Hand-over after a visit to a contract machining firm. It runs its own machine tools and has its own fitters. It wants a six-axis collaborative robot arm on a wheeled stand, to be pushed from machine to machine and to load parts beside the staff. The firm pays for its own repairs, so its fitters must be able to exchange a failed joint on site, with hand tools, within a shift. We expect 800 a year. It is a middle-priced product.

**What it must do**
- Carry 5 kg at the flange, with 800 mm from shoulder axis to wrist centre. An emergency stop puts 100 N on the flange.
- Turn at 180°/s in the first four axes and 200°/s in the last two. The tool must turn a full turn each way.
- Repeat within 0.05 mm.
- Take tools to ISO 9409-1-50-4-M6.

**Where it works**
- Oil mist, dust and splashes: IP54. The hall reaches 30 °C, and surfaces that people touch must stay below 60 °C.
- Nothing on the moving arm may snag on parts or people.
- The floor may not be drilled. If the mains fails at full stretch, the arm must hold its load and the stand must not tip.
- The stand must pass 950 mm gates. The arm's mounting face should be 550 to 700 mm above the floor, to suit their machines.
- Arm 26 kg at most, as two fitters lift it; everything together 120 kg at most.

**Supply**
Our existing cabinet gives 48 V DC and EtherCAT, for a typical draw of 180 W. Its safety relay can switch separate supply branches.

**Making it**
We machine, grind, weld and assemble in house. Regular suppliers cover forging, extrusion, all the usual casting methods, plastics, rubber, sheet metal, gears, springs, coatings and circuit boards.

**Design reasoning**

**What a stretched arm asks of its joints**

1. *Load cases.* I number the axes J1 to J6 from the base. The flange is 155 mm beyond the wrist centre, so 5 kg at full stretch loads J2 with 5 × 9.81 × 0.955 = 47 N m. The links add about 60 N m, which makes 107 N m. J3 carries 49 N m and J5 9 N m. In an emergency stop, 100 N × 0.955 m plus the links' weight gives about 156 N m at J2, before the links' own deceleration.

2. *Three sizes of joint, each used twice.* One large size throughout would simplify spares. But a large gear, motor and brake weigh 2.2 kg against 0.7 kg for the small ones. Two large sets at the wrist would add 3 kg at 0.8 m, or 24 N m, and J2 would need 131 N m against its rated 120. The arm would also pass 26 kg. So J1 and J2 are large, J3 and J4 medium, J5 and J6 small.

**Two axes in each housing**

3. *L-shaped modules.* Six single joints would need six housings, caps and bus boards. I put two crossing axes in one housing, which makes three modules: shoulder, elbow and wrist. A 380 mm upper arm and a 420 mm forearm join them and give the 800 mm.

4. *Strain wave gears, 101:1.* One arcminute of play in a planetary gear at J2 would move the flange by 955 × 0.00029 = 0.28 mm, far over 0.05 mm. A strain wave gear has practically no play, carries the link on its own crossed rollers and leaves a hollow centre.

| | J1, J2 | J3, J4 | J5, J6 |
|---|---|---|---|
| Gravity, worst axis | 107 N m | 49 N m | 9 N m |
| Rated / peak | 120 / 180 | 64 / 105 | 19 / 45 |
| Gear's average limit | 140 | 64 | 51 |
| Motor torque × 101 × 0.65 | 158 | 82 | 28 |
| Motor speed needed / available, rpm | 3030 / 3200 | 3030 / 3500 | 3367 / 4500 |
| Brake × 101 | 151 | 81 | 40 |

5. *Link joints.* The faces stay dry and carry torque by friction. At the large size, 16 M4 screws at 5.6 kN on a 62 mm circle hold 16 × 5600 × 0.15 × 0.031 = 417 N m, against a peak of 180 N m and about 270 N m in a brake stop with a cold gear. A third less preload would leave only 278 N m, so the tightening has to be proved by test. S355 plates spread the screw heads over the castings.

**A joint that a fitter can exchange**

6. *Cartridges.* Motor, brake, gear and encoders could be built straight into the housing, but a repair would then happen inside it. Instead each drive is built on a turned carrier and slides in from its output end. Twelve screws hold it. A band covers them, on a weak sealant that a strap wrench breaks. Rotors and shaft bearings are bonded or pressed, so those repairs belong on a bench.

7. *Position.* Each output has a 19-bit absolute encoder. One count at J2 is 955 × 2π / 524,288 = 0.011 mm at the flange.

**Cables that twist inside the arm**

8. *A bus in place of a loom.* Drives in the cabinet would send 18 motor leads, six brake pairs and six encoder leads through J1. Boards in each module cut this to six power cores and two EtherCAT pairs. This 5.1 mm bundle passes the smallest lined tube it meets, 9 mm, at J5. A 3 mm bundle goes on through J6. The leads are gripped on both sides of every axis and twist between the grips. The typical draw is 180 / 48 = 3.75 A, most of it in two 0.75 mm² cores.

9. *Stopping.* Motors, brakes and logic have separate 48 V branches. The safety relay removes the first two, so the bridges can't switch and the brakes close, while the encoders stay on.

10. *Heat and dirt.* Two drive boards share an aluminium plate that leads their heat to the housing. Gaskets, O-rings and sealant close the still joints. A lip seal closes each 0.5 mm running gap.

**A stand that may not be bolted down**

11. *Feet and ballast.* Four levelling feet stand 410 mm from the axis, so the tipping line is 410 × 0.707 = 290 mm out. With the load, 115 kg × 9.81 × 0.290 = 327 N m. The estimated need is 200 N m in controlled motion, 240 N m in a stop by brakes alone and 270 N m with a cold gear. Arms 44 mm shorter, with the feet at 366 mm, would save 7 kg of steel but leave 108 × 9.81 × 0.259 = 274 N m, which is too close. Working on the castors, at 234 mm, would leave about 187 N m, or 160 N m with the wheels swung inward. A 10 mm floor plate would save 34 kg but leave 230 N m. I therefore use 20 mm steel and lower the feet for work. A switch at each foot must keep the safety relay open until all four are down, as a stop on the castors could tip the stand. What it senses has to be worked out: on an uneven floor, a foot that is screwed down may still bear nothing.

12. *Column.* A 150 × 5 tube, 396 mm long, tilts by 47,000 × 396 / (210,000 × 5.99 million) = 0.000015 rad under the payload, or 0.014 mm at the flange. With flanges and spacer it puts the mounting face at 628 mm.

**How 800 sets are made**

- *Base, housings and links:* A356-T6, sand-cast and milled. In the housings and links, sand cores form hollows that are wider than their openings, which a plain die core couldn't leave. Link walls are 5 mm, housing walls 4.5 to 6.5 mm.
- *Caps and covers:* moulded PC-ABS; the screw bosses follow the draw. The light ring is moulded polycarbonate.
- *Carriers, shields, bands and end plates:* turned 6061. Output flanges are 7075.
- *Motor shafts:* 42CrMo4, turned, milled, hardened and ground at the seats.
- *Heat plates and tool body:* milled 6061. The tool flange is turned 7075.
- *Seals:* NBR, moulded for the seams and cut from sheet for the caps.
- *Stand:* S235 plate and tube. The column's head is faced and drilled after welding, so heat can't spoil its seat. The spacer is turned 6061.
- *Bought:* gears, motors, brakes, encoders, bearings, connectors, castors and feet. Circuit boards go to the board supplier.

**From bench to floor**

1. Build and test six cartridges.
2. Slide two into each housing, screw them down and fit the bands.
3. Add the heat plate with its drive boards, plug the drives, then add the bus board.
4. Screw the base to J1 from below and close its lid.
5. Weld and machine the column; fit castors, feet, column and spacer to the floor plate.
6. Screw the base to the spacer from outside. Add upper arm, elbow, forearm and wrist, each screwed through a cover opening while the cables are fed on, then the tool end, screwed through its open front.
7. Plug and tie the cables, close covers and caps, calibrate and run in.

To exchange a drive, unplug it under the cap (at J1, J4 and J6 the bus board comes off first), cut the ties of the cables in its tube, free their contacts with an extraction tool and draw these cables out, take off the link and band, remove the twelve screws and slide it out. For J1, first lift the arm off the stand and open the base's lid.

**Check against the brief**

The model below still lacks the foot switches and the safety monitor; both hold up its release.

- 5 kg at the flange: met on joint torque; J2 is the tightest, at 107 of 120 N m. The tilting load on the gears' roller bearings is to be tested. A tool that reaches far past the flange uses up that margin.
- 800 mm reach: met, 380 + 420.
- 100 N in an emergency stop: not shown. J2's 156 N m leaves 24 N m of its peak for the links' deceleration, and a stop by brakes alone puts about 240 N m on a gear that bears 204 N m in starts and stops. Both have to be worked out against the gear's limit for rare shocks, then tested.
- 180 and 200°/s: within every motor's speed, but missed by J1 and J2 at full stretch. There the controller's limit of 2 m/s at the tool, which spares the supply, allows 2 / 0.955 = 2.1 rad/s, or 120°/s. The controller limits J2 to 8 rad/s² to protect the stand, so full speed takes 3.14 / 8 = 0.39 s. This costs cycle time. Full speed at full stretch would mean 3.14 × 0.955 = 3 m/s beside people and a higher peak from the supply, so I ask the buyer whether 120°/s will do there.
- Full tool turn each way: met by the drive; cable life to be tested.
- 0.05 mm repeatability: to be tested, including the feet's rubber pads.
- ISO flange: met, four M6 and a 6 mm dowel hole on 50 mm, boss 63 mm, recess 31.5 mm.
- IP54: to be tested, as must the PC-ABS and polycarbonate parts in the hall's oils and coolants, which can crack them.
- Touch temperature: to be tested. The wrist is estimated to warm by 15 to 25 K, which gives 45 to 55 °C; shoulder and elbow have still to be worked out.
- No snagging: met for the arm's own cables, which run inside. A gripper's lead from the socket on the tool end lies outside and must be tied close. The button block stands 16 mm out from the tool end; its square ends must be sloped, or shown not to catch.
- Undrilled floor: met, the four feet stand loose on it.
- Holding the load without power: met, 151, 81 and 40 N m against 107, 49 and 9.
- No tipping when the mains fails: missed until the foot switches are worked out, as the arm can still be run on the castors, where about 187 N m stands against the 240 N m of a stop. On the feet it is to be tested; with a cold gear about 57 N m remains.
- 950 mm gates: met, 918 mm with the arm folded in. Mounting height: met, 628 mm.
- Arm 26 kg: met, 23 kg. Total 120 kg: to be weighed; 110 kg as drawn, with the stand estimated at 87 kg.
- 48 V and EtherCAT: met by the motors and wiring. The boards' circuits aren't drawn yet, and our cabinet must have, or be given, a shunt regulator for braking energy. 180 W typical: to be tested.
- Joint exchange within a shift: to be tested.
- 800 a year at a middle price: not costed.

J2 and J3 have no mechanical stops; only the controller keeps the arm off its stand and itself. Contact forces on people also need testing. A safety-rated monitor of all six axes must open the safety relay before the arm can trap anyone there, or passes the speed or force that these tests allow beside people. Until it does, loading beside the staff is missed. How it reads the axes has to be worked out, and may call for other encoders.

design.py (build123d, millimetres) builds the pieces and their assembly, and ends with product, the parts list, where each made piece names the folder of its shop programs. Its other words: bodies: what moves as one, the first standing still; joins: how the copies of a body hold; joints: a tree, each at 0 in the pose drawn; couples: gears, screws, belts and cables; cables: drawn only; order: each copy with the way it comes from, and how far; show: about six seconds of the product at work; yearly: how many are made in a year; spec: the ratings, loads, sizes and flows of such a product; drives: what moves each axis; tools: tool points with their payload; unit: two parts of one bought reducer or screw. Part 1 of 4:

FILE: design.py
"""Six-axis collaborative arm, 5 kg and 800 mm, on a wheeled pedestal."""

import functools
import math
from bisect import bisect
from itertools import accumulate

from build123d import *


# ---- Axes
SHOULDER_HEIGHT, UPPER_ARM, FOREARM, WRIST = 220, 380, 420, 155
POSE = (50, 19, -110, 3, -73, 37)  # J1 to J6, from the arm pointing straight up
RATIO = 101  # flexspline held, circular spline driving
SEAM = 0.5  # running gap between a band and the link beside it
BAND_FLANGE, BAND_ROOM = 1, 0.5  # a band's flange covers the gear's screws, and the seam's seal runs on it
SEAM_WIDTH, SEAM_DEPTH, SEAM_BACK, SEAM_LIP, SEAM_PRESS = 4.5, 2.5, 1.2, 0.8, 0.5  # the seal in a rebate of the link, its lip, and how far the band bends that back

# ---- Fits and threads
SLIP, CUP_PLAY = 0.04, 0.1  # play of a pilot and of a drive in its housing, taken off the shaft
CLOSE, SLIDE, DOWEL_PLAY = 0.01, 0.02, 0.03  # play of the pilot that centres a motor in its gear, of an encoder ring, and of a dowel's free end
BEARING_PRESS, DOWEL_PRESS, TUBE_PRESS = 0.01, 0.02, 0.05  # interference in the bearings' seats, of dowels, and of a cable tube in its warmed flange
BOND, BEARING_BOND, BAND_BOND = 0.05, 0.02, 0.1  # room for retaining compound
LEAD_IN = 0.4
PITCH = {2: 0.4, 2.5: 0.45, 3: 0.5, 4: 0.7, 6: 1, 8: 1.25, 12: 1.75}
TAP_DRILL = {2: 1.6, 2.5: 2.05, 3: 2.5, 4: 3.3, 6: 5, 8: 6.8, 12: 10.2}
CLEAR = {2: 2.4, 2.5: 2.9, 3: 3.4, 4: 4.5, 6: 6.6, 8: 9}
HEAD = {2: (3.8, 1.5), 2.5: (4.5, 2), 3: (5.5, 2.5), 4: (7, 3), 6: (10, 5), 8: (13, 6)}  # ISO 4762: head and key
M2_THREAD, M3_THREAD = 5, 7  # depth of blind threads
DOWEL_D, DOWEL_LENGTH, LINK_DOWEL_D, LINK_DOWEL_LENGTH, LINK_DOWEL_SUNK = 3, 10, 4, 12, 4
STAND_DOWEL_D, STAND_DOWEL_LENGTH = 6, 16  # two under the base and two under the spacer
FINE_CORD, FINE_DEPTH, FINE_WIDTH = 1.5, 1.2, 2  # O-rings of flanges, covers and lid, squeezed by a fifth
SCREW_CORD, SCREW_DEPTH, SCREW_WIDTH, SCREW_ROOM = 1, 0.8, 1.2, 0.5  # O-rings round the screws of caps and covers, gripped by their recesses

# ---- Common to all six drives; z runs from the housing's face toward the output
GEAR_SCREWS, GEAR_DOWEL_ANGLE = 12, 15
KEEPERS, KEEPER_ANGLE, KEEPER_LENGTH, KEEPER_WELL, KEEPER_WELL_DEPTH = 3, 45, 6, 4.5, 2.5  # M2 screws that keep the gear on its carrier, and the housing's room for their heads
OUTPUT_SCREW_LENGTH, OUTPUT_SCREW_SUNK, COUNTERSUNK_HEAD = 6, 0.1, 6.7  # two ISO 10642 M3 keep the output flange on the gear
PRESSURE_T, TONGUE_HEAD, TOOL_LINK_SCREW_LENGTH = 4, (9, 2), 12  # the steel plates under a link's screws; the tool body is wrought, and needs none
CAM_SCREWS, CAM_WEB, CAM_RECESS, CAM_SCREW_LENGTH = 4, 4, 2, 10
SEAL_WIDTH, SHIELD_SUNK, WASHER_LIP, BUSH_FLARE = 4, 1, 1, 0.8
CORD, GROOVE_TOP, GROOVE_WIDTH, GROOVE_DEPTH = 2, -4, 2.5, 1.5
SPIGOT, BOSS_HEIGHT, TUBE_SEAT, TUBE_STEP = 1.5, 4, 5, 1  # a cable tube is turned down by the step at both ends
FLEX_RING, SHIELD_PILOT = 3, 2  # the flexspline's clamping ring, and the pilot that stands in it
FLAT_DEPTH, BRAKE_FLOAT = 0.5, 1  # two flats on the motor shaft drive the brake disc, whose hub can slide so far each way
PILLAR_PCD, PILLAR_START, READER_PILLAR, PILLAR_STUD, READER_D = 44, 60, 6, 6, 51
RING_D, RING_WIDTH, RING_GAP, RING_SCREW, RING_SCREW_LENGTH, RING_SCREW_ANGLE = 36, 4, 1, 2.5, 3, 90
END_PLATE_T, END_LIP, END_WALL = 2, 0.6, 2  # the plate that carries the cable tube's rear bearing
MOTOR_ANGLE, BRAKE_ANGLE, ENCODER_ANGLE, NOTCH_WIDTH = -30, 0, 25, 7  # where the leads leave
PITCH_CLOCK = 240  # a pitch drive is turned so that its leads lie on the open side of the housing
SLOTS, POLES, AIR_GAP = 18, 20, 0.6

# ---- Common to the three modules
CAP_WALL, GASKET, GASKET_SQUEEZED, GASKET_WIDTH = 2.4, 2, 1.6, 2.2
GASKET_LIP, LIP_GAP = 1.2, 6  # the gasket lies round a lip on the housing's rim, which stops short of the cap's bosses
CAP_SCREWS, CAP_SCREW_LENGTH, CAP_SEAT, LUG_SUNK, LUG_LENGTH = 4, 10, 4, 3.5, 12
CAP_THREAD, CAP_DRILLED = 7, 7.8
CAP_RING, CAP_DISH = 7, 0.8  # the cap's face is sunk inside a ring
COVER_T, COVER_RIM, COVER_PAD, COVER_LEDGE, COVER_SCREW_IN, COVER_LUG, COVER_SUNK, COVER_PLAY = 3.8, 2, 9, 3, 6, 10, 2, 0.4
COVER_THREAD, COVER_DRILLED, COVER_LUG_DEPTH, COVER_RELIEF, COVER_RELIEF_FLOOR, COVER_RELIEF_HEIGHT = 6, 7.5, 15, 5.6, 2, 20  # the threads are blind
COVER_DEPTH, COVER_SPIGOT_IN, COVER_SPIGOT_LEAD, COVER_LEAD_ANGLE = 5, 1.5, (0.15, 0.5), 30  # the O-ring and its lead-in lie under the lowest point of the cast rim
COVER_STEP = FINE_WIDTH - COVER_DEPTH
SPOT_DEPTH = 1.5  # the screw seats behind a link's web

# ---- A module's boards: two drive boards back to back on a heat plate, and the bus board over them; x points to the roll barrel
BOARD_D, BOARD_BORE, BOARD_T, BOARD_HOLE, BOARD_PCD, BOARD_START, BOARD_PILLAR = 58, 9, 1.6, 3.2, 50, 90, 13
HEAT_T, HEAT_GAP, HEAT_BOSS, HEAT_FILLET, HEAT_STOCK = 3, 2, 6.5, 3.5, 2
PAD_SIZE, PIN_WINDOW, HEADER_WINDOW = (20, 16), (4.4, 12.4), (28, 7)  # the pad over a bridge, and room for the pins that pass the plate
PLATE_BORE, PLATE_BUSH = 10.1, (10, 8)  # a bush keeps the cables off the edges of plate and boards
STACK_Y, STACK_PINS, STACK_PITCH = -19, 12, 2  # the header that joins the boards
MOTOR_Y, MOTOR_PITCH, MOTOR_PLUG = 13.1, 3.5, (21.7, 11, 5.5)  # MR30 pair: length from its pins, width, height
BRAKE_SOCKET, ENCODER_SOCKET = (14, 1.1), (14, -6.5)  # all three sockets of a drive board look along +x
POWER_X, POWER_PINS, POWER_MOUTH, POWER_BACK, POWER_PITCH = 15, 12.4, 3.5, -4.5, 3  # Micro-Fit pairs on the bus board: pitch side at -x, roll side at +x
MOTOR_PIN_HOLE, POWER_PEG, POWER_PEG_HOLE = 1.9, 4.32, 3  # to the makers' drawings of MR30 and Micro-Fit
PITCH_PORT, ROLL_PORT = (0, 17.5), (6, -11.5)  # its EtherCAT sockets
SIGNAL_PLUG, SIGNAL_HEIGHT = 5.5, 2.1  # a small plug ends so far from its socket's middle, and its leads lie so high
BUSH_HOLE, BUSH_FLATS, BUSH_D, BUSH_HEAD, BUSH_TAIL, BUSH_BORE = 11, 10, 13, 3, 4, 6  # the strain relief in the bus board
BUNDLE_D, TOOL_BUNDLE_D, TIE_ANGLE, TIE_BAND, TIE_WIDTH = 5.1, 3, -30, 1, 2.5
COLLAR_D, COLLAR_LENGTH, SLEEVE_D = 6.4, 10, 5.6  # shrunk onto the trunk where it is gripped, and the braid over it in the links


class Joint:
    """The sizes of one frame of joint, and the heights that follow from them."""

    def __init__(s, **sizes):
        vars(s).update(sizes)
        s.flange_d = s.d - 2
        s.band = s.carrier_t + s.gear_t + s.screw + BAND_ROOM + BAND_FLANGE
        s.link_face = s.band + SEAM
        s.out = s.carrier_t + s.gear_length
        s.disc_under = s.out - s.disc
        s.cam_top = s.disc_under - 1.5
        s.cam_under = s.cam_top - s.cam_width
        s.shaft_top = s.cam_under + CAM_RECESS
        s.nose_top = s.cam_under - 1.5
        s.front_z = s.nose_top - SEAL_WIDTH - 1.5 - s.front[2]
        s.stack_top = -2 - s.coil
        s.stack_under = s.stack_top - s.stack
        s.floor_top = s.stack_under - s.coil - 1
        s.rear_z = s.floor_top - s.rear[2]
        s.washer_z = s.rear_z - s.washer[3]
        s.floor_under = s.washer_z - WASHER_LIP
        s.brake_under = s.floor_under - s.brake_t
        s.reader_top = s.brake_under - READER_PILLAR
        s.reader_under = s.reader_top - BOARD_T
        s.shaft_under = s.reader_top + RING_GAP
        s.ring_seat = s.rear[0] - 2 * FLAT_DEPTH
        s.tube = (s.tail[0] + TUBE_STEP, s.tube_bore)
        s.tube_shoulder = s.reader_under - RING_GAP
        s.end_top = s.reader_under - READER_PILLAR
        s.tail_z = s.end_top - s.tail[2]
        s.tube_under = s.tail_z - END_LIP
        s.web_front = s.out + s.output_t
        s.web_back = s.web_front + s.web
        s.spline_d = s.body_d - 8
        s.flange_seal = s.spline_d - 2 * FINE_WIDTH
        s.cover_seal = s.cover_d - 2 * COVER_SPIGOT_IN
        s.cover_seat = s.cover_seal + 2 * FINE_DEPTH
        s.pocket_d = s.body_d + 2
        s.seam_d = s.pocket_d + 2 * SEAM_WIDTH
        s.seam_floor = s.link_face + SEAM_DEPTH
        s.pressure_width = HEAD[s.link_screw][0] + 1
        s.spot_d = s.link_pcd + s.pressure_width + 1
        s.link_pitch = 360 / (s.link_screws + 4)
        s.tie_r = s.pilot / 2 - 3.5
        s.trunk_z = s.web_back + PRESSURE_T + COLLAR_D / 2
        s.notch_r = s.stator / 2 - 8


# Sizes 25, 20 and 17 bear 140, 64 and 51 N m on average, and 204, 107 and 70 N m in starts and stops.
# rated and peak lie within that, and within what the motor gives through the gear at 65%, after its springless lip seals have taken 0.06, 0.05 and 0.03 N m:
# 18 and 26 A on the large motor, 11 and 17 A on the medium, 5.5 and 11 A on the small. Gravity at full stretch asks 107, 49 and 9 N m; the brakes hold 151, 81 and 40.
# A link's screws, on dry faces with a friction of 0.15, hold 420, 250 and 88 N m, and two thirds of that still exceed every peak and brake stop.
# At work the wrist sheds some 20 W (brakes 3, logic 5, seals 6, motors and gears 6), which warms its skin by 15 to 25 K.
LARGE = Joint(
    name="Large", d=112, pitch_seat=66, roll_seat=136, crown=59, chin=0.4, rim=38, slant=28, wall=6.5,  # shoulder
    cap_y=79, cap_d=85, cap_pcd=100, cap_screw=3, cover_d=92,
    size=25, rated=120, peak=180, speed=180, teeth_d=63.5, body_d=92, gear_length=35, gear_t=6, ring_bore=84,  # gear
    disc=8, cam_width=9, cam_pcd=28, cam_screw=3, pcd=102, screw=4, screw_length=20, thread=12, collar=14,
    stator=85, stack=23, coil=5.5, stator_bore=63, stator_rim=2.2, rotor_bore=51, torque=2.4, amps=21, rpm=3200,  # motor, windings in parallel
    cup_d=92, carrier_t=3, shield_d=88, nose_d=56, shaft_bore=21, tube_bore=15,  # cartridge
    front=(35, 47, 7, 6807), rear=(30, 42, 7, 6806), tail=(17, 23, 4, 6703), washer=(41.6, 35, 0.5, 2, 75), shaft_seal=45, hub_seal=(38, 48),
    brake_d=66, brake_t=20, brake_pcd=58, brake_screw_length=25, brake_torque=1.5,
    output_t=3, pilot=44, web=7, link_pcd=62, link_screw=4, link_screws=16, link_screw_length=20,  # output
    heat_y=41, ear_angle=68, ear_r=45, ear=11,  # heat plate
    grams=dict(flexspline=110, ring=210, spline=660, cam=170, stack=310, windings=150, rotor=190, brake=350, disc=50), lead=2.2)
MEDIUM = Joint(
    name="Medium", d=92, pitch_seat=68.5, roll_seat=111, crown=51, chin=0.3, rim=38, slant=26, wall=5.5,  # elbow
    cap_y=69, cap_d=71, cap_pcd=85, cap_screw=3, cover_d=76,
    size=20, rated=64, peak=105, speed=180, teeth_d=50.8, body_d=76, gear_length=30, gear_t=5, ring_bore=69,  # gear
    disc=7, cam_width=8, cam_pcd=23.5, cam_screw=3, pcd=84, screw=3, screw_length=16, thread=9.5, collar=12,
    stator=70, stack=18, coil=5, stator_bore=51, stator_rim=2, rotor_bore=40, torque=1.25, amps=12, rpm=3500,  # motor
    cup_d=77, carrier_t=2.5, shield_d=73, nose_d=47, shaft_bore=17, tube_bore=13,  # cartridge
    front=(30, 42, 7, 6806), rear=(20, 32, 7, 6804), tail=(15, 21, 4, 6702), washer=(31.6, 26.4, 0.4, 1.6, 50), shaft_seal=40, hub_seal=(35, 42),
    brake_d=58, brake_t=15, brake_pcd=50, brake_screw_length=20, brake_torque=0.8,
    output_t=2.5, pilot=36, web=6, link_pcd=50, link_screw=4, link_screws=12, link_screw_length=18,  # output
    heat_y=27, ear_angle=112, ear_r=39.5, ear=9,  # heat plate
    grams=dict(flexspline=72, ring=123, spline=365, cam=95, stack=195, windings=90, rotor=112, brake=220, disc=30), lead=1.8)
SMALL = Joint(
    name="Small", d=78, pitch_seat=51, roll_seat=96, crown=43, chin=0.4, rim=34, slant=27, wall=4.5,  # wrist
    cap_y=62, cap_d=62, cap_pcd=70, cap_screw=2.5, cover_d=68,
    size=17, rated=19, peak=45, speed=200, teeth_d=43.2, body_d=62, gear_length=27, gear_t=4.5, ring_bore=52,  # gear
    disc=6, cam_width=7, cam_pcd=19.5, cam_screw=2.5, pcd=70, screw=3, screw_length=16, thread=10, collar=12,
    stator=50, stack=14, coil=4, stator_bore=35, stator_rim=1.6, rotor_bore=26, torque=0.42, amps=5.5, rpm=4500,  # motor
    cup_d=60, carrier_t=2.5, shield_d=56, nose_d=41, shaft_bore=14, tube_bore=10,  # cartridge
    front=(25, 37, 7, 6805), rear=(17, 26, 5, 6803), tail=(12, 18, 4, 6701), washer=(25.6, 21.4, 0.3, 1.4, 40), shaft_seal=33, hub_seal=(28, 35),
    brake_d=51, brake_t=12, brake_pcd=44, brake_screw_length=18, brake_torque=0.4,
    output_t=2.5, pilot=32, web=5.5, link_pcd=44, link_screw=3, link_screws=8, link_screw_length=16,  # output
    heat_y=26, ear_angle=112, ear_r=33.5, ear=7,  # heat plate
    grams=dict(flexspline=62, ring=83, spline=165, cam=65, stack=86, windings=36, rotor=48, brake=130, disc=20), lead=1.2)
FRAMES = (LARGE, MEDIUM, SMALL)

# ---- Links; a row is (along the link, y from, y to, half width, fullness of the section)
LINK_WALL, BEAM_DRAFT = 5, 0.03
UPPER_IN = LARGE.pitch_seat + LARGE.link_face
UPPER_OUT = (144, 136)  # faces of the covers at J2 and J3
UPPER_ROWS = [(0, 84, 143, 54, 5), (60, 84, 143, 52, 5), (130, 84, 143, 47, 4.6), (200, 84, 142, 42, 4.4), (270, 84, 139, 41, 4.4), (330, 84, 136, 42, 4.6), (380, 84, 135, 44, 5)]
FORE_START, FORE_IN, FORE_OUT = MEDIUM.roll_seat + MEDIUM.link_face, SMALL.pitch_seat + SMALL.link_face, 108
FORE_ROWS = [(FORE_START, -45, 20, 42, 2), (150, -50, 6, 42, 2.3), (180, -61, -17, 41, 2.7), (215, -76, -35, 37, 3), (260, -92, -49, 33, 3.4), (310, -102, -60, 29, 3.6), (360, -106, -65, 31, 3.8), (420, -107, -66, 37, 4.4)]
NOSE_Z, NOSE_SLANT, NOSE_EDGE = 191, 15, 10

# ---- Base
BASE_D, BASE_FOOT, BASE_BULGE = 156, 16, 2
BASE_TOP = SHOULDER_HEIGHT - LARGE.roll_seat - LARGE.link_face
BASE_PCD, BASE_SCREWS, BASE_SEAT, BASE_RECESS = 138, 6, 10, 12
BASE_ROOM_D, BASE_ROOM_HEIGHT, BASE_PILOT, BASE_PILOT_DEPTH = 96, 22, 122, 7
LID_T, LID_PCD, LID_SCREWS, LID_SEAL, SPACER_SPIGOT = 2, 112, 6, 102, 3
SOCKET_DEPTH, SOCKET_WAY = 12, 34
SADDLE_R, SADDLE_SIZE, SADDLE_HEIGHT, SADDLE_BRIDGE = 24, 19, 4, 1.2  # holds the cables' tie on the lid
SOCKET_ANGLE, SOCKET_Z, SOCKET_FACE, SOCKET_THREAD, SOCKET_PITCH, SOCKET_SPOT = 150, 25, 70, 20, 1.5, 29
HOOD_SIZE, HOOD_SEAT, HOOD_PEG, GLAND_Z = 27, 24, 9, 68  # rectangular connector, size 3A

# ---- Tool end; z runs from the wrist housing's face
ISO_PCD, ISO_BOSS, ISO_BOSS_HEIGHT, ISO_RECESS, ISO_RECESS_DEPTH, ISO_THICK = 50, 63, 6, 31.5, 6, 10  # ISO 9409-1-50-4-M6
ISO_THREAD, ISO_DRILLED = 7, 8.6  # blind
TOOL_D, TOOL_TOP = 86, 19
TOOL_FACE = WRIST - SMALL.roll_seat
TOOL_END = TOOL_FACE - ISO_BOSS_HEIGHT
LIGHT_D, LIGHT_WALL, LIGHT_SEAT_D, LIGHT_SEAT = 88, 2, 83, 1.5
BLOCK_TIP, BLOCK_HALF, BLOCK_FLANK, BLOCK_END, BLOCK_CORNER = 59, 11, 30, 48, 4
BUTTON_Z, BUTTON_FROM_TIP, BUTTON_THREAD, BUTTON_DEPTH, BUTTON_WELL, BUTTON_SUNK = 33, 11, 10, 6, 17, 1.5
TOOL_ROOM_D, TOOL_PLATE_D, TOOL_PLATE_T, TOOL_PLATE_PCD, TOOL_PLATE_SCREWS = 70.4, 84, 4, 76, 6
TOOL_PLATE_WELL, TOOL_PLATE_SUNK = 6.2, 2  # the flange's screws lie under its shoulder
TOOL_SPIGOT, TOOL_SPIGOT_BORE, LIGHT_SKIRT = 2.8, 65.5, 1.2
WIRE_WAY_R, WIRE_WAY_D, WIRE_SLOT, TOOL_SOCKET_Z = 36.5, 6, 14, 41
BAY_X, BAY_D, BAY_HEIGHT, BAY_SILL = 27, 32, 8, 0.5  # opens the wire slot and the socket's hole into the room
TOOL_SOCKET_THREAD, TOOL_SOCKET_DEPTH, FINE_PITCH, BUTTON_WAY = 8, 8, 1, 16.5
TOOL_BOARD_D, TOOL_BOARD_FLAT, TOOL_BOARD_PCD, TOOL_PILLAR, TOOL_DOWEL_SUNK = 66, 20, 58, 4, 6.5
TOOL_SOCKETS_X, LIGHT_SOCKET_Y, BUTTON_SOCKETS_Y, TRUNK_SOCKET_X = 15, 11, (17.5, -10.5), -22  # all on top of the tool board, looking along +x
TOOL_TIE_X, TOOL_TIE_SPAN, TOOL_TIE_HOLE = -10, 7.6, 3
LED_BOARD, LED_BOARD_T, LED_SCREW_R, LED_HOLE = (80, 67), 1, 36.2, 2.2

# ---- Stand
PLATE_UNDER, PLATE_T, PLATE_TIP, PLATE_ARM, PLATE_BAY, PLATE_CORNER = 95, 20, 459, 240, 250, 20
PLATE_TOP = PLATE_UNDER + PLATE_T
CASTOR_R, CASTOR_HOLES, CASTOR_PLATE, CASTOR_SHEET, WHEEL_D, WHEEL_WIDTH, CASTOR_TRAIL = 234, 62, 82, 3, 75, 25, 24
FOOT_R, KNOB_Z, KNOB_D, KNOB_HEIGHT, KNOB_HUB, KNOB_LOBES = 410, 128, 63, 42, 21, 6  # DIN 6336
FOOT_D, FOOT_HEIGHT, FOOT_STUD, NUT_HEIGHT = 60, 25, 125, 10.8
FOOT_LENGTH = FOOT_HEIGHT + FOOT_STUD
COLUMN_D, COLUMN_WALL, COLUMN_LENGTH = 150, 5, 396
FOOT_FLANGE_D, FOOT_FLANGE_T, FOOT_FLANGE_PCD, FOOT_FLANGE_BORE = 210, 12, 175, 100
HEAD_FLANGE_D, HEAD_FLANGE_T, HEAD_FLANGE_PCD, HEAD_FLANGE_HOLES, HEAD_FLANGE_BORE = 200, 10, 182, 8, 70
HOOK_ANGLE, HOOK_Z, HOOK_WIRE, HOOK_LEG, HOOK_R, HOOK_TIP = 185, 438, 6, 34, 15, 12
SPACER_D, SPACER_HEIGHT, SPACER_BORE, SPACER_PCD, SPACER_SCREWS, SPACER_SEAT = 171, 95, 80, 102, 4, 50
HATCH_ANGLE, HATCH_Z, HATCH_FACE, HATCH_SIZE, HATCH_SCREWS, HATCH_WINDOW = 67, 47, 81, (48, 30, 6), 36, 20
SPACER_THREAD, SPACER_WELL, SPACER_SLOT = 12, 15, 8
HATCH_FLAT, HATCH_CORNER, HATCH_EDGE, HATCH_WELL, HATCH_SUNK = 30.4, 3, 1, 6, 3.2
COLUMN_TOP = PLATE_TOP + FOOT_FLANGE_T + COLUMN_LENGTH + HEAD_FLANGE_T
BASE_Z = COLUMN_TOP + SPACER_HEIGHT


# ---- Features

def polar(r, angle, z=0):
    return Vector(r * math.cos(math.radians(angle)), r * math.sin(math.radians(angle)), z)


def circle_of(pcd, count, start=0):
    """The (x, y) of holes on a bolt circle."""
    return [(p.X, p.Y) for p in (polar(pcd / 2, start + 360 * k / count) for k in range(count))]


def disc(d, z0, z1, mode=Mode.ADD):
    with Locations((0, 0, (z0 + z1) / 2)):
        Cylinder(d / 2, abs(z1 - z0), mode=mode)


def bore(d, z0, z1):
    disc(d, z0, z1, Mode.SUBTRACT)


def drilled_depth(m, thread):
    return thread + round(4 * PITCH[m] * 2) / 2


def tapped(m, z, thread, way=-1, drilled=None):
    """A blind thread from the face at z, with its deeper tap hole."""
    bore(m, z - way * 0.1, z + way * thread)
    bore(TAP_DRILL[m], z, z + way * (drilled or drilled_depth(m, thread)))


def chamfered(corners):
    """A half section as (diameter, z) from corners (diameter, z) or (diameter, z, chamfer)."""
    out = []
    for before, (d, z, *size), after in zip(corners[-1:] + corners, corners, corners[1:] + corners[:1]):
        for other in (before, after) if size else ():
            far = math.hypot((other[0] - d) / 2, other[1] - z)
            out.append((d + (other[0] - d) * size[0] / far, z + (other[1] - z) * size[0] / far))
        if not size:
            out.append((d, z))
    return out


def half_section(corners):
    """The sketch that a round piece is revolved from."""
    return Plane.XZ * Face(Wire.make_polygon([(d / 2, z) for d, z in chamfered(corners)]))


def ring(outer, inner, z0, z1, edge=0.3):
    return [(inner, z0, edge), (outer, z0, edge), (outer, z1, edge), (inner, z1, edge)]


def turned(corners):
    with BuildPart() as piece:
        revolve(half_section(corners), Axis.Z)
    return piece.part


def round_plate(outer, inner, thickness, holes, hole_d):
    with BuildPart() as plate:
        with BuildSketch():
            Circle(outer / 2)
            if inner:
                Circle(inner / 2, mode=Mode.SUBTRACT)
            with Locations(*holes):
                Circle(hole_d / 2, mode=Mode.SUBTRACT)
        extrude(amount=thickness)
    return plate.part


# ---- Flowing bodies: barrels and beams joined by fillets, lofted through their sections

def along(rows, z):
    """The sizes at z, on smooth curves through rows (z, size, size, ...)."""
    k = min(max(bisect([r[0] for r in rows], z) - 1, 0), len(rows) - 2)
    before, a, b, after = rows[max(k - 1, 0)], rows[k], rows[k + 1], rows[min(k + 2, len(rows) - 1)]
    step = b[0] - a[0]
    t = min(max((z - a[0]) / step, 0), 1)
    return [(1 + 2 * t) * (1 - t) ** 2 * p + t * t * (3 - 2 * t) * q
            + t * (1 - t) * step * ((1 - t) * (q - o) / (b[0] - before[0]) - t * (r - p) / (after[0] - a[0]))
            for o, p, q, r in zip(before[1:], a[1:], b[1:], after[1:])]


def off_oval(u, v, half_u, half_v, n):
    """How far (u, v) lies outside an oval of fullness n."""
    u, v = abs(u) / half_u + 1e-9, abs(v) / half_v + 1e-9
    size = (u ** n + v ** n) ** (1 / n)
    return (size - 1) / math.hypot((u / size) ** (n - 1) / half_u, (v / size) ** (n - 1) / half_v)


def off_beam(rows, x, y, z):
    y0, y1, half, n = along(rows, z)
    return off_oval(x, abs(y - (y0 + y1) / 2) + BEAM_DRAFT * abs(x), half, (y1 - y0) / 2 + BEAM_DRAFT * half / 2, n)


def off_hub(s, depth, r, out, n=6):
    """A link's hub, as wide as the band; it rounds off to meet the edge of its cover, depth further out."""
    return off_oval(r, max(out, 0), s.d / 2, (depth - 1) / (1 - (s.cover_d / s.d) ** n) ** (1 / n), n)


def blended(a, b, run_a, run_b):
    """Whether a point, a outside one body and b outside another, lies in either or in the fillet that runs run_a and run_b out from them."""
    return a < 0 or b < 0 or (a < run_a and b < run_b and math.hypot(1 - a / run_a, 1 - b / run_b) > 1)


def outline(inside, y, z, angle, count=24, rays=48):
    """Even points round the +X half of a body's section; its plane holds X and runs through (y, z) at angle from Y."""
    across = Vector(0, math.cos(math.radians(angle)), math.sin(math.radians(angle)))

    def edge(origin, way):
        (x, y, z), (u, v, w), low, high = origin, way, 0, 128
        for _ in range(18):
            mid = (low + high) / 2
            low, high = (mid, high) if inside(x + u * mid, y + v * mid, z + w * mid) else (low, mid)
        return origin + way * low

    start = Vector(0, y, z)
    middle = (edge(start, across) + edge(start, -across)) / 2
    ray = lambda k: edge(middle, across * math.cos(math.pi * k / rays) + Vector(math.sin(math.pi * k / rays), 0, 0))
    fine = [ray(k) for k in range(rays + 1)]
    run = [0, *accumulate((b - a).length for a, b in zip(fine, fine[1:]))]
    spots = [(min(bisect(run, far := run[-1] * k / count) - 1, rays - 1), far) for k in range(count + 1)]
    return [ray(i + (far - run[i]) / (run[i + 1] - run[i])) for i, far in spots]


def closed(half):
    """A smooth closed wire of four quarters, through a half outline and its mirror image."""
    points = half + [Vector(-p.X, p.Y, p.Z) for p in half[-2:0:-1]]
    count = len(points) // 4
    at = lambda k: points[k % len(points)]
    way = lambda k: (at(k + 1) - at(k - 1)) * (2 / 3) - (at(k + 2) - at(k - 2)) / 12
    return Wire([Edge.make_spline([at(k + i) for i in range(count + 1)], [way(k), way(k + count)], parameters=list(range(count + 1)), scale=False)
                 for k in range(0, len(points), count)])


def stations(rows, flip=0):
    """A section (y, z, angle) for each whole number, from rows (number, y, z, angle, reach): it leaves (y, z) at angle, and its middle lies reach further on."""
    ways = [along(rows, k) for k in range(rows[-1][0] + 1)]
    return [(y + polar(reach, angle).X, z + polar(reach, angle).Y, angle + flip) for y, z, angle, reach in ways]


def lofted(inside, sections):
    return Solid.make_loft([closed(outline(inside, *section)) for section in sections])


def in_housing(s, wall=0):
    """A module: the pitch barrel along Y with its output at +Y, and the roll barrel along -Z. Behind the cap's rim it rounds off."""
    sin, cos = math.sin(math.radians(s.slant)), math.cos(math.radians(s.slant))

    def inside(x, y, z):
        behind = max(z * sin - (y + s.rim) * cos, 0)
        barrel = math.hypot(x, z) - s.crown + (s.crown - s.d / 2) * (y / s.pitch_seat) ** 2 + behind ** 3 / 900 + wall
        run = math.hypot(x * y / s.pitch_seat, s.pitch_seat) - s.d / 2 + s.chin * min(y, 0) ** 2 / (s.d / 2)
        return barrel < 0 if z >= 0 else blended(barrel, math.hypot(x, y) - s.d / 2 + wall, -0.45 * z, run)
    return inside


@functools.cache
def housing_skin(s, wall=0):
    y, d = s.pitch_seat, s.d
    rows = [(0, y, -s.roll_seat, 180, y), (8, y, -0.88 * d, 178, y), (19, y, -0.73 * d, 163, y), (30, y, -0.64 * d, 133, y), (42, y, -0.56 * d, 90, y)]
    return lofted(in_housing(s, wall), stations(rows))


@functools.cache
def upper_arm_skin(wall=0):
    def inside(x, y, z):
        s, rise, out = (LARGE, z, UPPER_OUT[0]) if z < UPPER_ARM / 2 else (MEDIUM, UPPER_ARM - z, UPPER_OUT[1])
        hub = off_hub(s, out - UPPER_IN, math.hypot(x, rise), y - UPPER_IN) + wall
        return hub < 0 if rise <= 0 else blended(hub, off_beam(UPPER_ROWS, x, y, z) + wall, 0.3 * rise, 4)
    y, top = UPPER_IN, UPPER_ARM
    return lofted(inside, stations([(0, y, 60, -90, 50), (12, y, 70, -56, 36), (22, y, 88, -22, 30), (29, y, 128, -5, 30), (34, y, 195, 0, 30),
                                    (39, y, top - 115, 5, 30), (46, y, top - 78, 22, 30), (56, y, top - 60, 56, 36), (68, y, top - 50, 90, 50)]))


@functools.cache
def forearm_skin(wall=0):
    sin, cos = math.sin(math.radians(NOSE_SLANT)), math.cos(math.radians(NOSE_SLANT))

    def inside(x, y, z):
        beam = off_beam(FORE_ROWS, x, y, z) + wall
        if z > (FORE_START + FOREARM) / 2:
            hub = off_hub(SMALL, FORE_OUT - FORE_IN, math.hypot(x, FOREARM - z), -y - FORE_IN) + wall
            return hub < 0 if z >= FOREARM else blended(hub, beam, 0.3 * (FOREARM - z), 4)
        side, face = math.hypot(x, y) - MEDIUM.d / 2 + NOSE_EDGE, (z - NOSE_Z) * cos + y * sin + NOSE_EDGE
        run = max(z - FORE_START, 0.01) * 0.14
        return blended(math.hypot(max(side, 0), max(face, 0)) - NOSE_EDGE + wall, beam, run, run)
    y, top = -FORE_IN, FOREARM
    root = [(0, -46, FORE_START, 0, 30), (9, -49, 140, 20, 25), (19, -55, 162, 27, 20), (27, -69, 196, 24, 18), (32, -87, 243, 13, 20), (36, -99, 293, 3, 20), (40, -104, 339, -4, 20)]
    hub = [(0, y, top - 77, 172, 24), (9, y, top - 61, 151, 26), (19, y, top - 51, 121, 32), (29, y, top - 43, 90, 43)]
    return lofted(inside, stations(root) + stations(hub, -180))


# ---- Modules: housing, cap, gasket, bands

def pitch_place(s):
    """A module's pitch drive: Z is its output, X points to the roll barrel."""
    return Location(Plane((0, s.pitch_seat, 0), x_dir=(0, 0, -1), z_dir=(0, 1, 0)))


def roll_place(s):
    """A module's roll drive: Z is its output, X points to the cap."""
    return Location(Plane((0, 0, -s.roll_seat), x_dir=(0, -1, 0), z_dir=(0, 0, -1)))


def drive_places(s):
    """The pitch and the roll drive, as their dowels clock them."""
    return pitch_place(s) * Rot(0, 0, PITCH_CLOCK), roll_place(s)


def heat_place(s):
    """The heat plate's seat in the housing: Z points to the cap, X to the roll barrel."""
    return Location(Plane((0, -s.heat_y, 0), x_dir=(0, 0, -1), z_dir=(0, -1, 0)))


def ear_places(s):
    """The two lugs that the heat plate is screwed to; X points outward."""
    return [Rot(0, 0, side * s.ear_angle) * Pos(s.ear_r, 0, 0) for side in (1, -1)]


def rim_plane(s, out=0):
    """The middle of the gasket between cap and housing; Z points into the cap."""
    return Plane((0, -s.rim, 0), x_dir=(1, 0, 0), z_dir=(0, -math.cos(math.radians(s.slant)), math.sin(math.radians(s.slant)))).offset(out)


def housing_rim(s, out=0):
    return rim_plane(s, out - GASKET_SQUEEZED / 2)


def cap_rim(s):
    return rim_plane(s, GASKET_SQUEEZED / 2)


def lug_places(s):
    """The faces of the cap's screw lugs; Z points into the cap, X outward."""
    return [Location(Plane((x, z * math.tan(math.radians(s.slant)) - s.rim + LUG_SUNK, z), x_dir=(x, 0, z), z_dir=(0, -1, 0))) for x, z in circle_of(s.cap_pcd, CAP_SCREWS)]


def lip_gaps(s):
    """Where the cap's screws cross the rim, in the rim's plane."""
    return [tuple(rim_plane(s).to_local_coords((place * Pos(0, 0, LUG_SUNK)).position))[:2] for place in lug_places(s)]


def keepers(s):
    return circle_of(s.pcd, KEEPERS, KEEPER_ANGLE)


def boss_d(s):
    return HEAD[s.cap_screw][0] + 3.5


def screw_gland(m):
    """The recess for an O-ring round a screw, in the foot of what it holds."""
    return turned([(0, -1), (m + 2 * SCREW_WIDTH, -1), (m + 2 * SCREW_WIDTH, SCREW_DEPTH), (0, SCREW_DEPTH)])


@functools.cache
def housing_room(s):
    """The hollow of a module as cast: a collar at each end takes the gear's screws, four lugs take the cap's and two the heat plate's."""
    with BuildPart() as room:
        add(housing_skin(s, s.wall))
        collar = [(0, 1), (s.d + 6, 1), (s.d + 6, -s.collar - (s.d + 6 - s.cup_d) / 2), (s.cup_d + 2, -s.collar - 1), (0, -s.collar - 1)]
        for place in (pitch_place(s), roll_place(s)):
            add(place * turned(collar), mode=Mode.SUBTRACT)
        for place in lug_places(s):
            with BuildSketch(Plane(place).offset(-LUG_LENGTH)):
                with Locations((12, 0)):
                    SlotCenterToCenter(24, boss_d(s))
            extrude(amount=LUG_LENGTH + 12, mode=Mode.SUBTRACT)
        for place in ear_places(s):
            with BuildSketch(Plane(heat_place(s) * place).offset(-LUG_LENGTH)):
                with Locations((12, 0)):
                    SlotCenterToCenter(24, s.ear)
            extrude(amount=LUG_LENGTH + HEAT_STOCK, mode=Mode.SUBTRACT)
    return room.part


def housing(s):
    with BuildPart() as body:
        add(housing_skin(s))
        split(bisect_by=housing_rim(s, GASKET_LIP), keep=Keep.BOTTOM)
        add(housing_room(s), mode=Mode.SUBTRACT)
        with BuildSketch(housing_rim(s)):  # the gasket's seat round the lip
            Circle(s.d)
            add(gasket_lip(s), mode=Mode.SUBTRACT)
            with Locations(*lip_gaps(s)):
                Circle((boss_d(s) + LIP_GAP) / 2)
        extrude(amount=2 * GASKET_LIP, mode=Mode.SUBTRACT)
        for place in drive_places(s):
            add(place * turned([(0, 1), (s.cup_d + 4, 1), (s.cup_d, -1), (s.cup_d, -s.collar - 3), (0, -s.collar - 3)]), mode=Mode.SUBTRACT)
            with Locations(place):
                with Locations(*circle_of(s.pcd, GEAR_SCREWS)):
                    tapped(s.screw, 0, s.thread)
                with Locations(polar(s.pcd / 2, GEAR_DOWEL_ANGLE)):
                    bore(DOWEL_D + DOWEL_PLAY, 1, -DOWEL_LENGTH / 2 - 1)
                with Locations(*keepers(s)):
                    bore(KEEPER_WELL, 1, -KEEPER_WELL_DEPTH)
        with Locations(*lug_places(s)):
            bore(boss_d(s) + 1, 0, 15)
            tapped(s.cap_screw, 0, CAP_THREAD, drilled=CAP_DRILLED)
        with Locations(*(heat_place(s) * place for place in ear_places(s))):
            bore(s.ear + 1, 0, 15)
            tapped(3, 0, M3_THREAD)
    return body.part


@functools.cache
def rim_outline(s, inset=0):
    """Half the cap's rim, from the far side round to the roll barrel's, inset along its own normals."""
    points, normal = outline(in_housing(s), -s.rim, 0, 90 - s.slant), rim_plane(s).z_dir
    mirrored = [Vector(-p.X, p.Y, p.Z) for p in (points[1], points[-2])]
    ways = [b - a for a, b in zip([mirrored[0], *points], [*points[1:], mirrored[1]])]
    return [p + way.cross(normal).normalized() * inset for p, way in zip(points, ways)]


@functools.cache
def cap_skin(s, wall=0):
    """From the slanted rim to the round face, swelling a little and rolling over at the edge."""
    rim = rim_outline(s, wall)
    face = [Vector(p.Y, wall - s.cap_y, p.X) for p in (polar(s.cap_d / 2 - wall * 0.6, 180 * k / (len(rim) - 1)) for k in range(len(rim)))]
    rows = []
    for t in (0, 0.2, 0.4, 0.6, 0.8, 1):
        inward = 0.3 * t + 0.5 * t ** 2 + 0.2 * t ** 4
        rows.append(closed([Vector(a.X + (b.X - a.X) * inward, a.Y + (b.Y - a.Y) * t, a.Z + (b.Z - a.Z) * inward) for a, b in zip(rim, face)]))
    return Solid.make_loft(rows)


def cap_features(s):
    """What the cap has inside (bosses, the back of the dish) and what is sunk into it from outside (screw wells, the dish)."""
    taper, well = math.tan(math.radians(0.6)) * 2, HEAD[s.cap_screw][0] + 0.5
    face = Location(Plane((0, -s.cap_y, 0), x_dir=(1, 0, 0), z_dir=(0, -1, 0)))
    dish = lambda d, z: face * turned([(0, z + 1), (d + 2, z + 1), (d - 2 * CAP_DISH, z - CAP_DISH), (0, z - CAP_DISH)])
    inside, outside = [dish(s.cap_d - 2 * CAP_RING + 2, -CAP_WALL)], [dish(s.cap_d - 2 * CAP_RING, 0)]
    for place in lug_places(s):
        high = s.cap_y + place.position.Y + 1
        inside.append(place * turned([(0, 0), (boss_d(s), 0, 0.3), (boss_d(s) + taper * high, high), (0, high)]))
        outside.append(place * turned([(0, -1), (CLEAR[s.cap_screw], -1), (CLEAR[s.cap_screw], CAP_SEAT), (well, CAP_SEAT), (well + taper * high, high), (0, high)]))
    return inside, outside


def cap(s):
    bosses, wells = cap_features(s)
    with BuildPart() as room:
        add(cap_skin(s, CAP_WALL))
        add(bosses, mode=Mode.SUBTRACT)
    with BuildPart() as feet:
        add(bosses[1:])
        split(bisect_by=cap_rim(s), keep=Keep.BOTTOM)
    with BuildPart() as shell:
        add(cap_skin(s))
        split(bisect_by=cap_rim(s), keep=Keep.TOP)
        add(room.part, mode=Mode.SUBTRACT)
        add(feet.part)
        add(wells, mode=Mode.SUBTRACT)
        add([place * screw_gland(s.cap_screw) for place in lug_places(s)], mode=Mode.SUBTRACT)
    return shell.part


def gasket_edges(s):
    """The outer and the inner edge, in arcs that follow the rim."""
    for inset in (0.2, 0.2 + GASKET_WIDTH):
        half = [rim_plane(s).to_local_coords(p) for p in rim_outline(s, inset)]
        points = [(p.X, p.Y) for p in half] + [(-p.X, p.Y) for p in half[-2:0:-1]] + [(half[0].X, half[0].Y)]
        yield Wire([Edge.make_three_point_arc(*points[k:k + 5:2]) for k in range(0, len(points) - 1, 4)])


def gasket_lip(s):
    return Face(list(gasket_edges(s))[1])


def gasket(s):
    """Soft rubber, 40 Shore, with an adhesive back; the cap's bosses stop on their lugs with it squeezed to GASKET_SQUEEZED."""
    outer, inner = gasket_edges(s)
    with BuildPart() as sheet:
        extrude(Face(outer, [inner]), GASKET, dir=(0, 0, 1))
    return sheet.part


def band_section(s):
    mouth, under = s.body_d + 1, s.band - BAND_FLANGE
    return [(s.flange_d, 0, 0.3), (s.d, 0, 0.2), (s.d, s.band), (mouth, s.band), (mouth, under), (s.flange_d, under)]


def seam_seal(s):
    """A V-ring, drawn free: its back is bonded into the link, and its greased lip points outward and bears on the band's flange."""
    back, tip, hinge = s.seam_floor - SEAM_BACK, s.band - SEAM_PRESS, s.pocket_d + 2 * SEAM_BACK
    return turned([(s.pocket_d, s.seam_floor), (s.seam_d, s.seam_floor), (s.seam_d, back), (hinge, back), (hinge, back - 0.25),
                   (s.seam_d - 1, tip + SEAM_LIP), (s.seam_d - 1 - SEAM_LIP, tip), (s.pocket_d, back - 0.7)])


# ---- The drive cartridge's own pieces

def shoulder_d(bearing):
    """The outside of a ball bearing's inner ring."""
    return round(bearing[0] + 0.32 * (bearing[1] - bearing[0]), 1)


def carrier_section(s):
    flange, cup, groove, step = s.flange_d - BAND_BOND, s.cup_d - CUP_PLAY, s.cup_d - 2 * GROOVE_DEPTH, s.stator - s.stator_rim
    lip, seat, rebate = s.washer[1] + 1, s.washer_z, s.shield_d + 2 * FINE_WIDTH
    return [(s.shield_d, s.carrier_t - FINE_DEPTH, 0.2), (rebate, s.carrier_t - FINE_DEPTH), (rebate, s.carrier_t, 0.1), (flange, s.carrier_t, LEAD_IN), (flange, 0, 0.2), (cup, 0),
            (cup, GROOVE_TOP), (groove, GROOVE_TOP), (groove, GROOVE_TOP - GROOVE_WIDTH), (cup, GROOVE_TOP - GROOVE_WIDTH),
            (cup, -s.collar), (s.cup_d - 1, -s.collar - 2), (s.cup_d - 1, s.floor_under, 0.5), (lip, s.floor_under, 0.3), (lip, seat), (s.rear[1] + BEARING_BOND, seat),
            (s.rear[1] + BEARING_BOND, s.floor_top, LEAD_IN), (step, s.floor_top), (step, s.stack_under), (s.stator + BOND, s.stack_under),
            (s.stator + BOND, -SHIELD_SUNK, LEAD_IN), (s.shield_d, -SHIELD_SUNK)]


def carrier(s):
    """An O-ring in the rebate round the shield seals the gear's grease in, under the flexspline's clamping ring."""
    with BuildPart() as cup:
        revolve(half_section(carrier_section(s)), Axis.Z)
        with Locations(*circle_of(s.pcd, GEAR_SCREWS)):
            bore(CLEAR[s.screw], 0, s.carrier_t)
        with Locations(polar(s.pcd / 2, GEAR_DOWEL_ANGLE)):
            bore(DOWEL_D - DOWEL_PRESS, 0, s.carrier_t)
        with Locations(*keepers(s)):
            bore(CLEAR[2], 0, s.carrier_t)
        with Locations(*circle_of(s.brake_pcd, 3)):
            bore(3, s.floor_under, s.floor_top)
        with BuildSketch(Plane.XY.offset(s.floor_under)):  # way out for the motor's leads
            SlotCenterPoint(polar(s.cup_d / 2, MOTOR_ANGLE), polar(s.notch_r + NOTCH_WIDTH / 2, MOTOR_ANGLE), NOTCH_WIDTH)
        extrude(amount=s.floor_top + 1.5 - s.floor_under, mode=Mode.SUBTRACT)
    return cup.part


def shield_section(s):
    """Centres the motor shaft in the gear: its pilot and its bearing's seat are cut in one chucking, and it is warmed to go over the bearing."""
    rim, pilot, lip, seat_d = s.shield_d - BEARING_BOND, s.ring_bore - CLOSE, s.shaft_seal - 3, s.front[1] - BEARING_PRESS
    seal, seat = s.nose_top - SEAL_WIDTH, s.front_z + s.front[2]
    return [(seat_d, -SHIELD_SUNK, LEAD_IN), (rim, -SHIELD_SUNK, LEAD_IN), (rim, s.carrier_t, 0.2), (pilot, s.carrier_t), (pilot, s.carrier_t + SHIELD_PILOT, 0.2),
            (s.nose_d, s.carrier_t + SHIELD_PILOT), (s.nose_d, s.nose_top, 0.5), (s.shaft_seal, s.nose_top, LEAD_IN), (s.shaft_seal, seal), (lip, seal), (lip, seat), (seat_d, seat)]


def shaft_section(s):
    front, rear, drum, rotor_top = shoulder_d(s.front) - 0.4, shoulder_d(s.rear) - 0.4, s.rotor_bore - BOND, s.stack_top + 2
    front_seat, rear_seat = s.front[0] + BEARING_PRESS, s.rear[0] + BEARING_PRESS
    collar = [(front, rotor_top + 2), (s.rotor_bore + 3, rotor_top + 2, 0.3), (s.rotor_bore + 3, rotor_top)] if front < s.rotor_bore else [(front, rotor_top)]
    return [(s.shaft_bore, s.shaft_top, 0.3), (front_seat, s.shaft_top, 0.6), (front_seat, s.front_z), (front, s.front_z), *collar,
            (drum, rotor_top), (drum, s.stack_under - 2, 0.5), (rear, s.stack_under - 2), (rear, s.floor_top), (rear_seat, s.floor_top),
            (rear_seat, s.rear_z), (s.rear[0] - BOND, s.rear_z - 0.5), (s.rear[0] - BOND, s.shaft_under + RING_WIDTH),
            (s.ring_seat - SLIDE, s.shaft_under + RING_WIDTH), (s.ring_seat - SLIDE, s.shaft_under, 0.3), (s.shaft_bore, s.shaft_under, 0.2)]


def motor_shaft(s):
    with BuildPart() as shaft:
        revolve(half_section(shaft_section(s)), Axis.Z)
        with Locations(*circle_of(s.cam_pcd, CAM_SCREWS, 45)):
            tapped(s.cam_screw, s.shaft_top, CAM_SCREW_LENGTH - CAM_WEB + 1)
        with Locations(*((0, side * (s.rear[0] / 2 - FLAT_DEPTH + 1), (s.floor_under + s.shaft_under - 1) / 2) for side in (1, -1))):
            Box(s.rear[0], 2, s.floor_under - s.shaft_under + 1, mode=Mode.SUBTRACT)
    return shaft.part


def link_holes(s):
    """A link's screws stand in four groups; the gaps take the dowel and the output flange's screws, and let the trunk and the cover's lugs pass."""
    return [spot for k, spot in enumerate(circle_of(s.link_pcd, s.link_screws + 4)) if k % (s.link_screws // 4 + 1)]


def link_dowel(s):
    return s.link_pcd / 2, 0


def output_screws(s):
    return circle_of(s.link_pcd - 2, 2, 90)


def output_section(s):
    spigot, boss, top, seat = s.hub_seal[1] - SLIP, s.pilot - SLIP, s.web_front + BOSS_HEIGHT, s.tail[0]
    return [(seat, s.out - SPIGOT, LEAD_IN), (spigot, s.out - SPIGOT, LEAD_IN), (spigot, s.out), (s.spline_d, s.out, 0.3), (s.spline_d, s.web_front - FINE_DEPTH, 0.1),
            (s.flange_seal, s.web_front - FINE_DEPTH), (s.flange_seal, s.web_front, 0.1), (boss, s.web_front), (boss, top, 0.6), (s.tube[1], top, 1.5), (s.tube[1], s.out + TUBE_SEAT), (seat, s.out + TUBE_SEAT)]

def output_flange(s):
    with BuildPart() as flange:
        revolve(half_section(output_section(s)), Axis.Z)
        with Locations(*link_holes(s)):
            bore(CLEAR[s.link_screw], s.out, s.web_front)
        with Locations(link_dowel(s)):
            bore(LINK_DOWEL_D + 0.1, s.out, s.web_front)
        with Locations(*((x, y, s.web_front) for x, y in output_screws(s))):
            CounterSinkHole(CLEAR[3] / 2, COUNTERSUNK_HEAD / 2 + OUTPUT_SCREW_SUNK, s.output_t, 90)
    return flange.part


def pressure_outline(s):
    """An arc under half of a link's screws, with a tongue toward the axis that the trunk is tied to."""
    neck = s.tie_r - TIE_WIDTH / 2 - 0.25
    with BuildSketch() as plan:
        SlotArc(CenterArc((0, 0), s.link_pcd / 2, s.link_pitch, 180 - 2 * s.link_pitch, mode=Mode.PRIVATE), s.pressure_width)
        with Locations((0, neck)):
            Rectangle(COLLAR_D, s.link_pcd / 2 - neck, align=(Align.CENTER, Align.MIN))
            Rectangle(*TONGUE_HEAD, align=(Align.CENTER, Align.MAX))
        fillet(plan.vertices().filter_by(lambda v: abs(v.X) < TONGUE_HEAD[0]), 0.5)
    return plan.sketch


def pressure_holes(s):
    return link_holes(s)[:s.link_screws // 2]


def pressure_plate(s):
    """Spreads the screws' heads over the casting, to 85 MPa at most, and lengthens their grip."""
    with BuildPart() as plate:
        extrude(pressure_outline(s), PRESSURE_T)
        with Locations(*pressure_holes(s)):
            bore(CLEAR[s.link_screw], 0, PRESSURE_T)
    return plate.part


def tube_section(s):
    """Pressed into the output flange as far as its shoulder; the other end carries the output's encoder ring, and runs in a bearing."""
    (outer, inner), top = s.tube, s.out + TUBE_SEAT - 0.1
    front, rear = s.tail[0] + TUBE_PRESS, s.tail[0] - CLOSE
    return [(inner, s.tube_under, 0.2), (rear, s.tube_under, 0.3), (rear, s.tube_shoulder), (outer, s.tube_shoulder), (outer, s.out - SPIGOT), (front, s.out - SPIGOT), (front, top, 0.3), (inner, top, 0.2)]


def end_plate_section(s):
    seat, hub, back = s.tail[1] - BEARING_PRESS, s.tail[1] + 2 * END_WALL, s.end_top - END_PLATE_T
    return [(seat, s.end_top, 0.3), (READER_D, s.end_top, 0.3), (READER_D, back), (hub, back), (hub, s.tube_under), (s.tail[1] - 2, s.tube_under), (s.tail[1] - 2, s.tail_z), (seat, s.tail_z)]


def end_plate(s):
    """Holds the cable tube's free end to the encoder's reader. The tube centres it, and its screws are tightened last."""
    with BuildPart() as plate:
        revolve(half_section(end_plate_section(s)), Axis.Z)
        with Locations(*PILLARS):
            bore(CLEAR[3], s.end_top, s.end_top - END_PLATE_T)
    return plate.part


def heat_outline(s):
    with BuildSketch() as plan:
        Circle(BOARD_D / 2)
        with Locations(*(place * Pos(-s.ear_r / 2, 0) for place in ear_places(s))):
            SlotCenterToCenter(s.ear_r, s.ear)
        fillet(plan.vertices().filter_by(lambda v: abs(math.hypot(v.X, v.Y) - BOARD_D / 2) < 0.01 and abs(v.Y) > 1), HEAT_FILLET)
    return plan.sketch


def heat_plate(s):
    """Takes the heat of both bridges, 7 W at the shoulder's rated torques, through their pads to the housing, and carries all three boards."""
    with BuildPart() as plate:
        extrude(heat_outline(s), HEAT_T)
        with Locations(*BOARD_HOLES):
            disc(HEAT_BOSS, -HEAT_GAP, HEAT_T + HEAT_GAP)
            bore(CLEAR[3], -HEAT_GAP, HEAT_T + HEAT_GAP)
        with Locations(*ear_places(s)):
            bore(CLEAR[3], 0, HEAT_T)
        with BuildSketch():
            Circle(PLATE_BORE / 2)
            with Locations((0, MOTOR_Y)):
                SlotOverall(PIN_WINDOW[1], PIN_WINDOW[0], rotation=90)
            with Locations((0, STACK_Y)):
                SlotOverall(*HEADER_WINDOW)
        extrude(amount=HEAT_T, mode=Mode.SUBTRACT)
    return plate.part


# ---- Links

BASE_HUB = Pos(0, 0, SHOULDER_HEIGHT - LARGE.roll_seat) * Rot(180, 0, 0)
UPPER_HUBS = (Pos(0, LARGE.pitch_seat, 0) * Rot(-90, 0, 0), Pos(0, MEDIUM.pitch_seat, UPPER_ARM) * Rot(-90, 0, 0))
FORE_HUBS = (Pos(0, 0, MEDIUM.roll_seat), Pos(0, -SMALL.pitch_seat, FOREARM) * Rot(90, 0, 0))
UPPER_COVERS = (Pos(0, UPPER_OUT[0], 0) * Rot(-90, 0, 0), Pos(0, UPPER_OUT[1], UPPER_ARM) * Rot(-90, 0, 0))
FORE_COVERS = (Pos(0, 0, NOSE_Z) * Rot(-NOSE_SLANT, 0, 0), Pos(0, -FORE_OUT, FOREARM) * Rot(90, 0, 0))
UPPER_ENDS = ((LARGE, UPPER_HUBS[0], LARGE, UPPER_COVERS[0]), (MEDIUM, UPPER_HUBS[1], MEDIUM, UPPER_COVERS[1]))  # gear, its place, cover, its place
FORE_ENDS = ((MEDIUM, FORE_HUBS[0], SMALL, FORE_COVERS[0]), (SMALL, FORE_HUBS[1], SMALL, FORE_COVERS[1]))


def cover_screws(s):
    return circle_of(s.cover_d - 2 * COVER_SCREW_IN, 2)


def gear_seat(s, place):
    """The seal's rebate, pocket, pilot, screw holes with their seat, and dowel hole by which a link sits on a gear."""
    through = s.web_back + SPOT_DEPTH + 0.5
    add(place * turned([(0, s.link_face - 1), (s.seam_d, s.link_face - 1), (s.seam_d, s.seam_floor), (s.pocket_d, s.seam_floor), (s.pocket_d, s.web_front),
                        (s.pilot, s.web_front, 0.5), (s.pilot, s.web_back), (s.spot_d, s.web_back), (s.spot_d, through), (0, through)]), mode=Mode.SUBTRACT)
    with Locations(place):
        with Locations(*link_holes(s)):
            bore(CLEAR[s.link_screw], s.web_front - 0.5, through)
        with Locations(link_dowel(s)):
            bore(LINK_DOWEL_D + DOWEL_PLAY, s.web_front - 0.5, through)


def opening(s):
    """The sketches of a link's opening and of the two lugs for its cover's screws."""
    with BuildSketch() as mouth:
        Circle(s.cover_d / 2 - COVER_LEDGE)
    with BuildSketch() as lugs:
        with PolarLocations(s.cover_d / 2 - COVER_SCREW_IN + 11, 2):
            SlotCenterToCenter(20, COVER_LUG)
    return mouth.sketch, lugs.sketch


def link_room(hollow, ends):
    """The hollow of a link as cast, between the webs for the gears and the pads for the covers; a pad leaves a full wall round the cover's relief."""
    with BuildPart() as room:
        add(hollow)
        for s, hub, c, cover in ends:
            with Locations(hub):
                bore(s.d - 2, 0, s.web_back + SPOT_DEPTH)
            pad = c.cover_d + COVER_RELIEF + 2 * LINK_WALL
            add(cover * turned([(0, -COVER_PAD), (c.cover_d + LINK_WALL, -COVER_PAD), (pad, -COVER_T), (pad, COVER_RELIEF_HEIGHT), (0, COVER_RELIEF_HEIGHT)]), mode=Mode.SUBTRACT)
            mouth, lugs = opening(c)
            extrude(cover * Pos(0, 0, -COVER_T) * mouth, COVER_PAD - COVER_T + 1, dir=Plane(hub).z_dir, both=True)
            extrude(cover * Pos(0, 0, -COVER_LUG_DEPTH / 2) * lugs, COVER_LUG_DEPTH / 2, dir=Plane(hub).z_dir, both=True, mode=Mode.SUBTRACT)
    return room.part


def link(skin, hollow, ends):
    with BuildPart() as body:
        add(skin)
        add(link_room(hollow, ends), mode=Mode.SUBTRACT)
        for s, hub, c, cover in ends:
            gear_seat(s, hub)
            relief, flare = c.cover_d + COVER_RELIEF, (COVER_RELIEF_FLOOR - COVER_STEP) * math.tan(math.radians(COVER_LEAD_ANGLE))
            add(cover * turned([(0, -COVER_DEPTH), (c.cover_seat, -COVER_DEPTH), (c.cover_seat, COVER_STEP), (c.cover_seat + 2 * flare, COVER_RELIEF_FLOOR),
                                (relief, COVER_RELIEF_FLOOR), (relief, COVER_RELIEF_HEIGHT), (0, COVER_RELIEF_HEIGHT)]), mode=Mode.SUBTRACT)
            with Locations(cover):
                with Locations(*cover_screws(c)):
                    tapped(3, -COVER_DEPTH, COVER_THREAD, drilled=COVER_DRILLED)
    return body.part


def make_upper_arm():
    return link(upper_arm_skin(), upper_arm_skin(LINK_WALL), UPPER_ENDS)


def make_forearm():
    return link(forearm_skin(), forearm_skin(LINK_WALL), FORE_ENDS)


def cover(s):
    """An O-ring in the step under its rim seals against the wall of the link's seat; it is hollow between its spigot and the two feet for its screws."""
    (mouth, feet), (taper, lead) = opening(s), COVER_SPIGOT_LEAD
    with BuildPart() as lid:
        revolve(half_section([(0, -COVER_DEPTH), (s.cover_seal - 2 * taper, -COVER_DEPTH), (s.cover_seal, lead - COVER_DEPTH), (s.cover_seal, COVER_STEP),
                              (s.cover_seat - COVER_PLAY, COVER_STEP), (s.cover_d, -COVER_RIM), (s.cover_d - 0.2, 0), (0, 0)]), Axis.Z)
        fillet(lid.edges().filter_by(GeomType.CIRCLE).sort_by(Axis.Z)[-1], 0.6)
        with BuildSketch(Plane.XY.offset(-COVER_DEPTH)):
            add(mouth)
            add(feet, mode=Mode.SUBTRACT)
        extrude(amount=COVER_DEPTH - COVER_T, mode=Mode.SUBTRACT)
        with Locations(*cover_screws(s)):
            CounterBoreHole(CLEAR[3] / 2, 3.1, COVER_SUNK)
        add([Pos(x, y, -COVER_DEPTH) * screw_gland(3) for x, y in cover_screws(s)], mode=Mode.SUBTRACT)
    return lid.part


# ---- Base

def base_outside():
    """The flared flank, as (diameter, z) from the foot to the band."""
    return [(BASE_D + (LARGE.d - BASE_D) * t + 8 * BASE_BULGE * t * (1 - t), BASE_FOOT + (BASE_TOP - BASE_FOOT) * t) for t in (0, 0.5, 1)]


BASE_WEB = BASE_HUB.position.Z - LARGE.web_back
SOCKET_PLACE = Rot(0, 0, SOCKET_ANGLE) * Pos(SOCKET_FACE, 0, SOCKET_Z) * Rot(0, 90, 0)


def base_skin():
    flank = [(d / 2, z) for d, z in base_outside()]
    with BuildPart() as body:
        with BuildSketch(Plane.XZ):
            with BuildLine():
                Polyline(flank[-1], (0, BASE_TOP), (0, 0), (BASE_D / 2, 0), flank[0])
                ThreePointArc(*flank)
            make_face()
        revolve(axis=Axis.Z)
    return body.part


LID_HOLES, BASE_DOWELS = circle_of(LID_PCD, LID_SCREWS, 15), circle_of(BASE_PCD, 2, 30)


def base_room():
    """The hollow as cast."""
    roof = BASE_WEB - SPOT_DEPTH
    with BuildPart() as room:
        revolve(half_section([(0, 0), (BASE_ROOM_D, 0), (BASE_ROOM_D, BASE_ROOM_HEIGHT), (LARGE.spot_d + 14, roof), (0, roof)]), Axis.Z)
        fillet(room.edges().filter_by(GeomType.CIRCLE).filter_by_position(Axis.Z, 1, roof), 6)
    return room.part
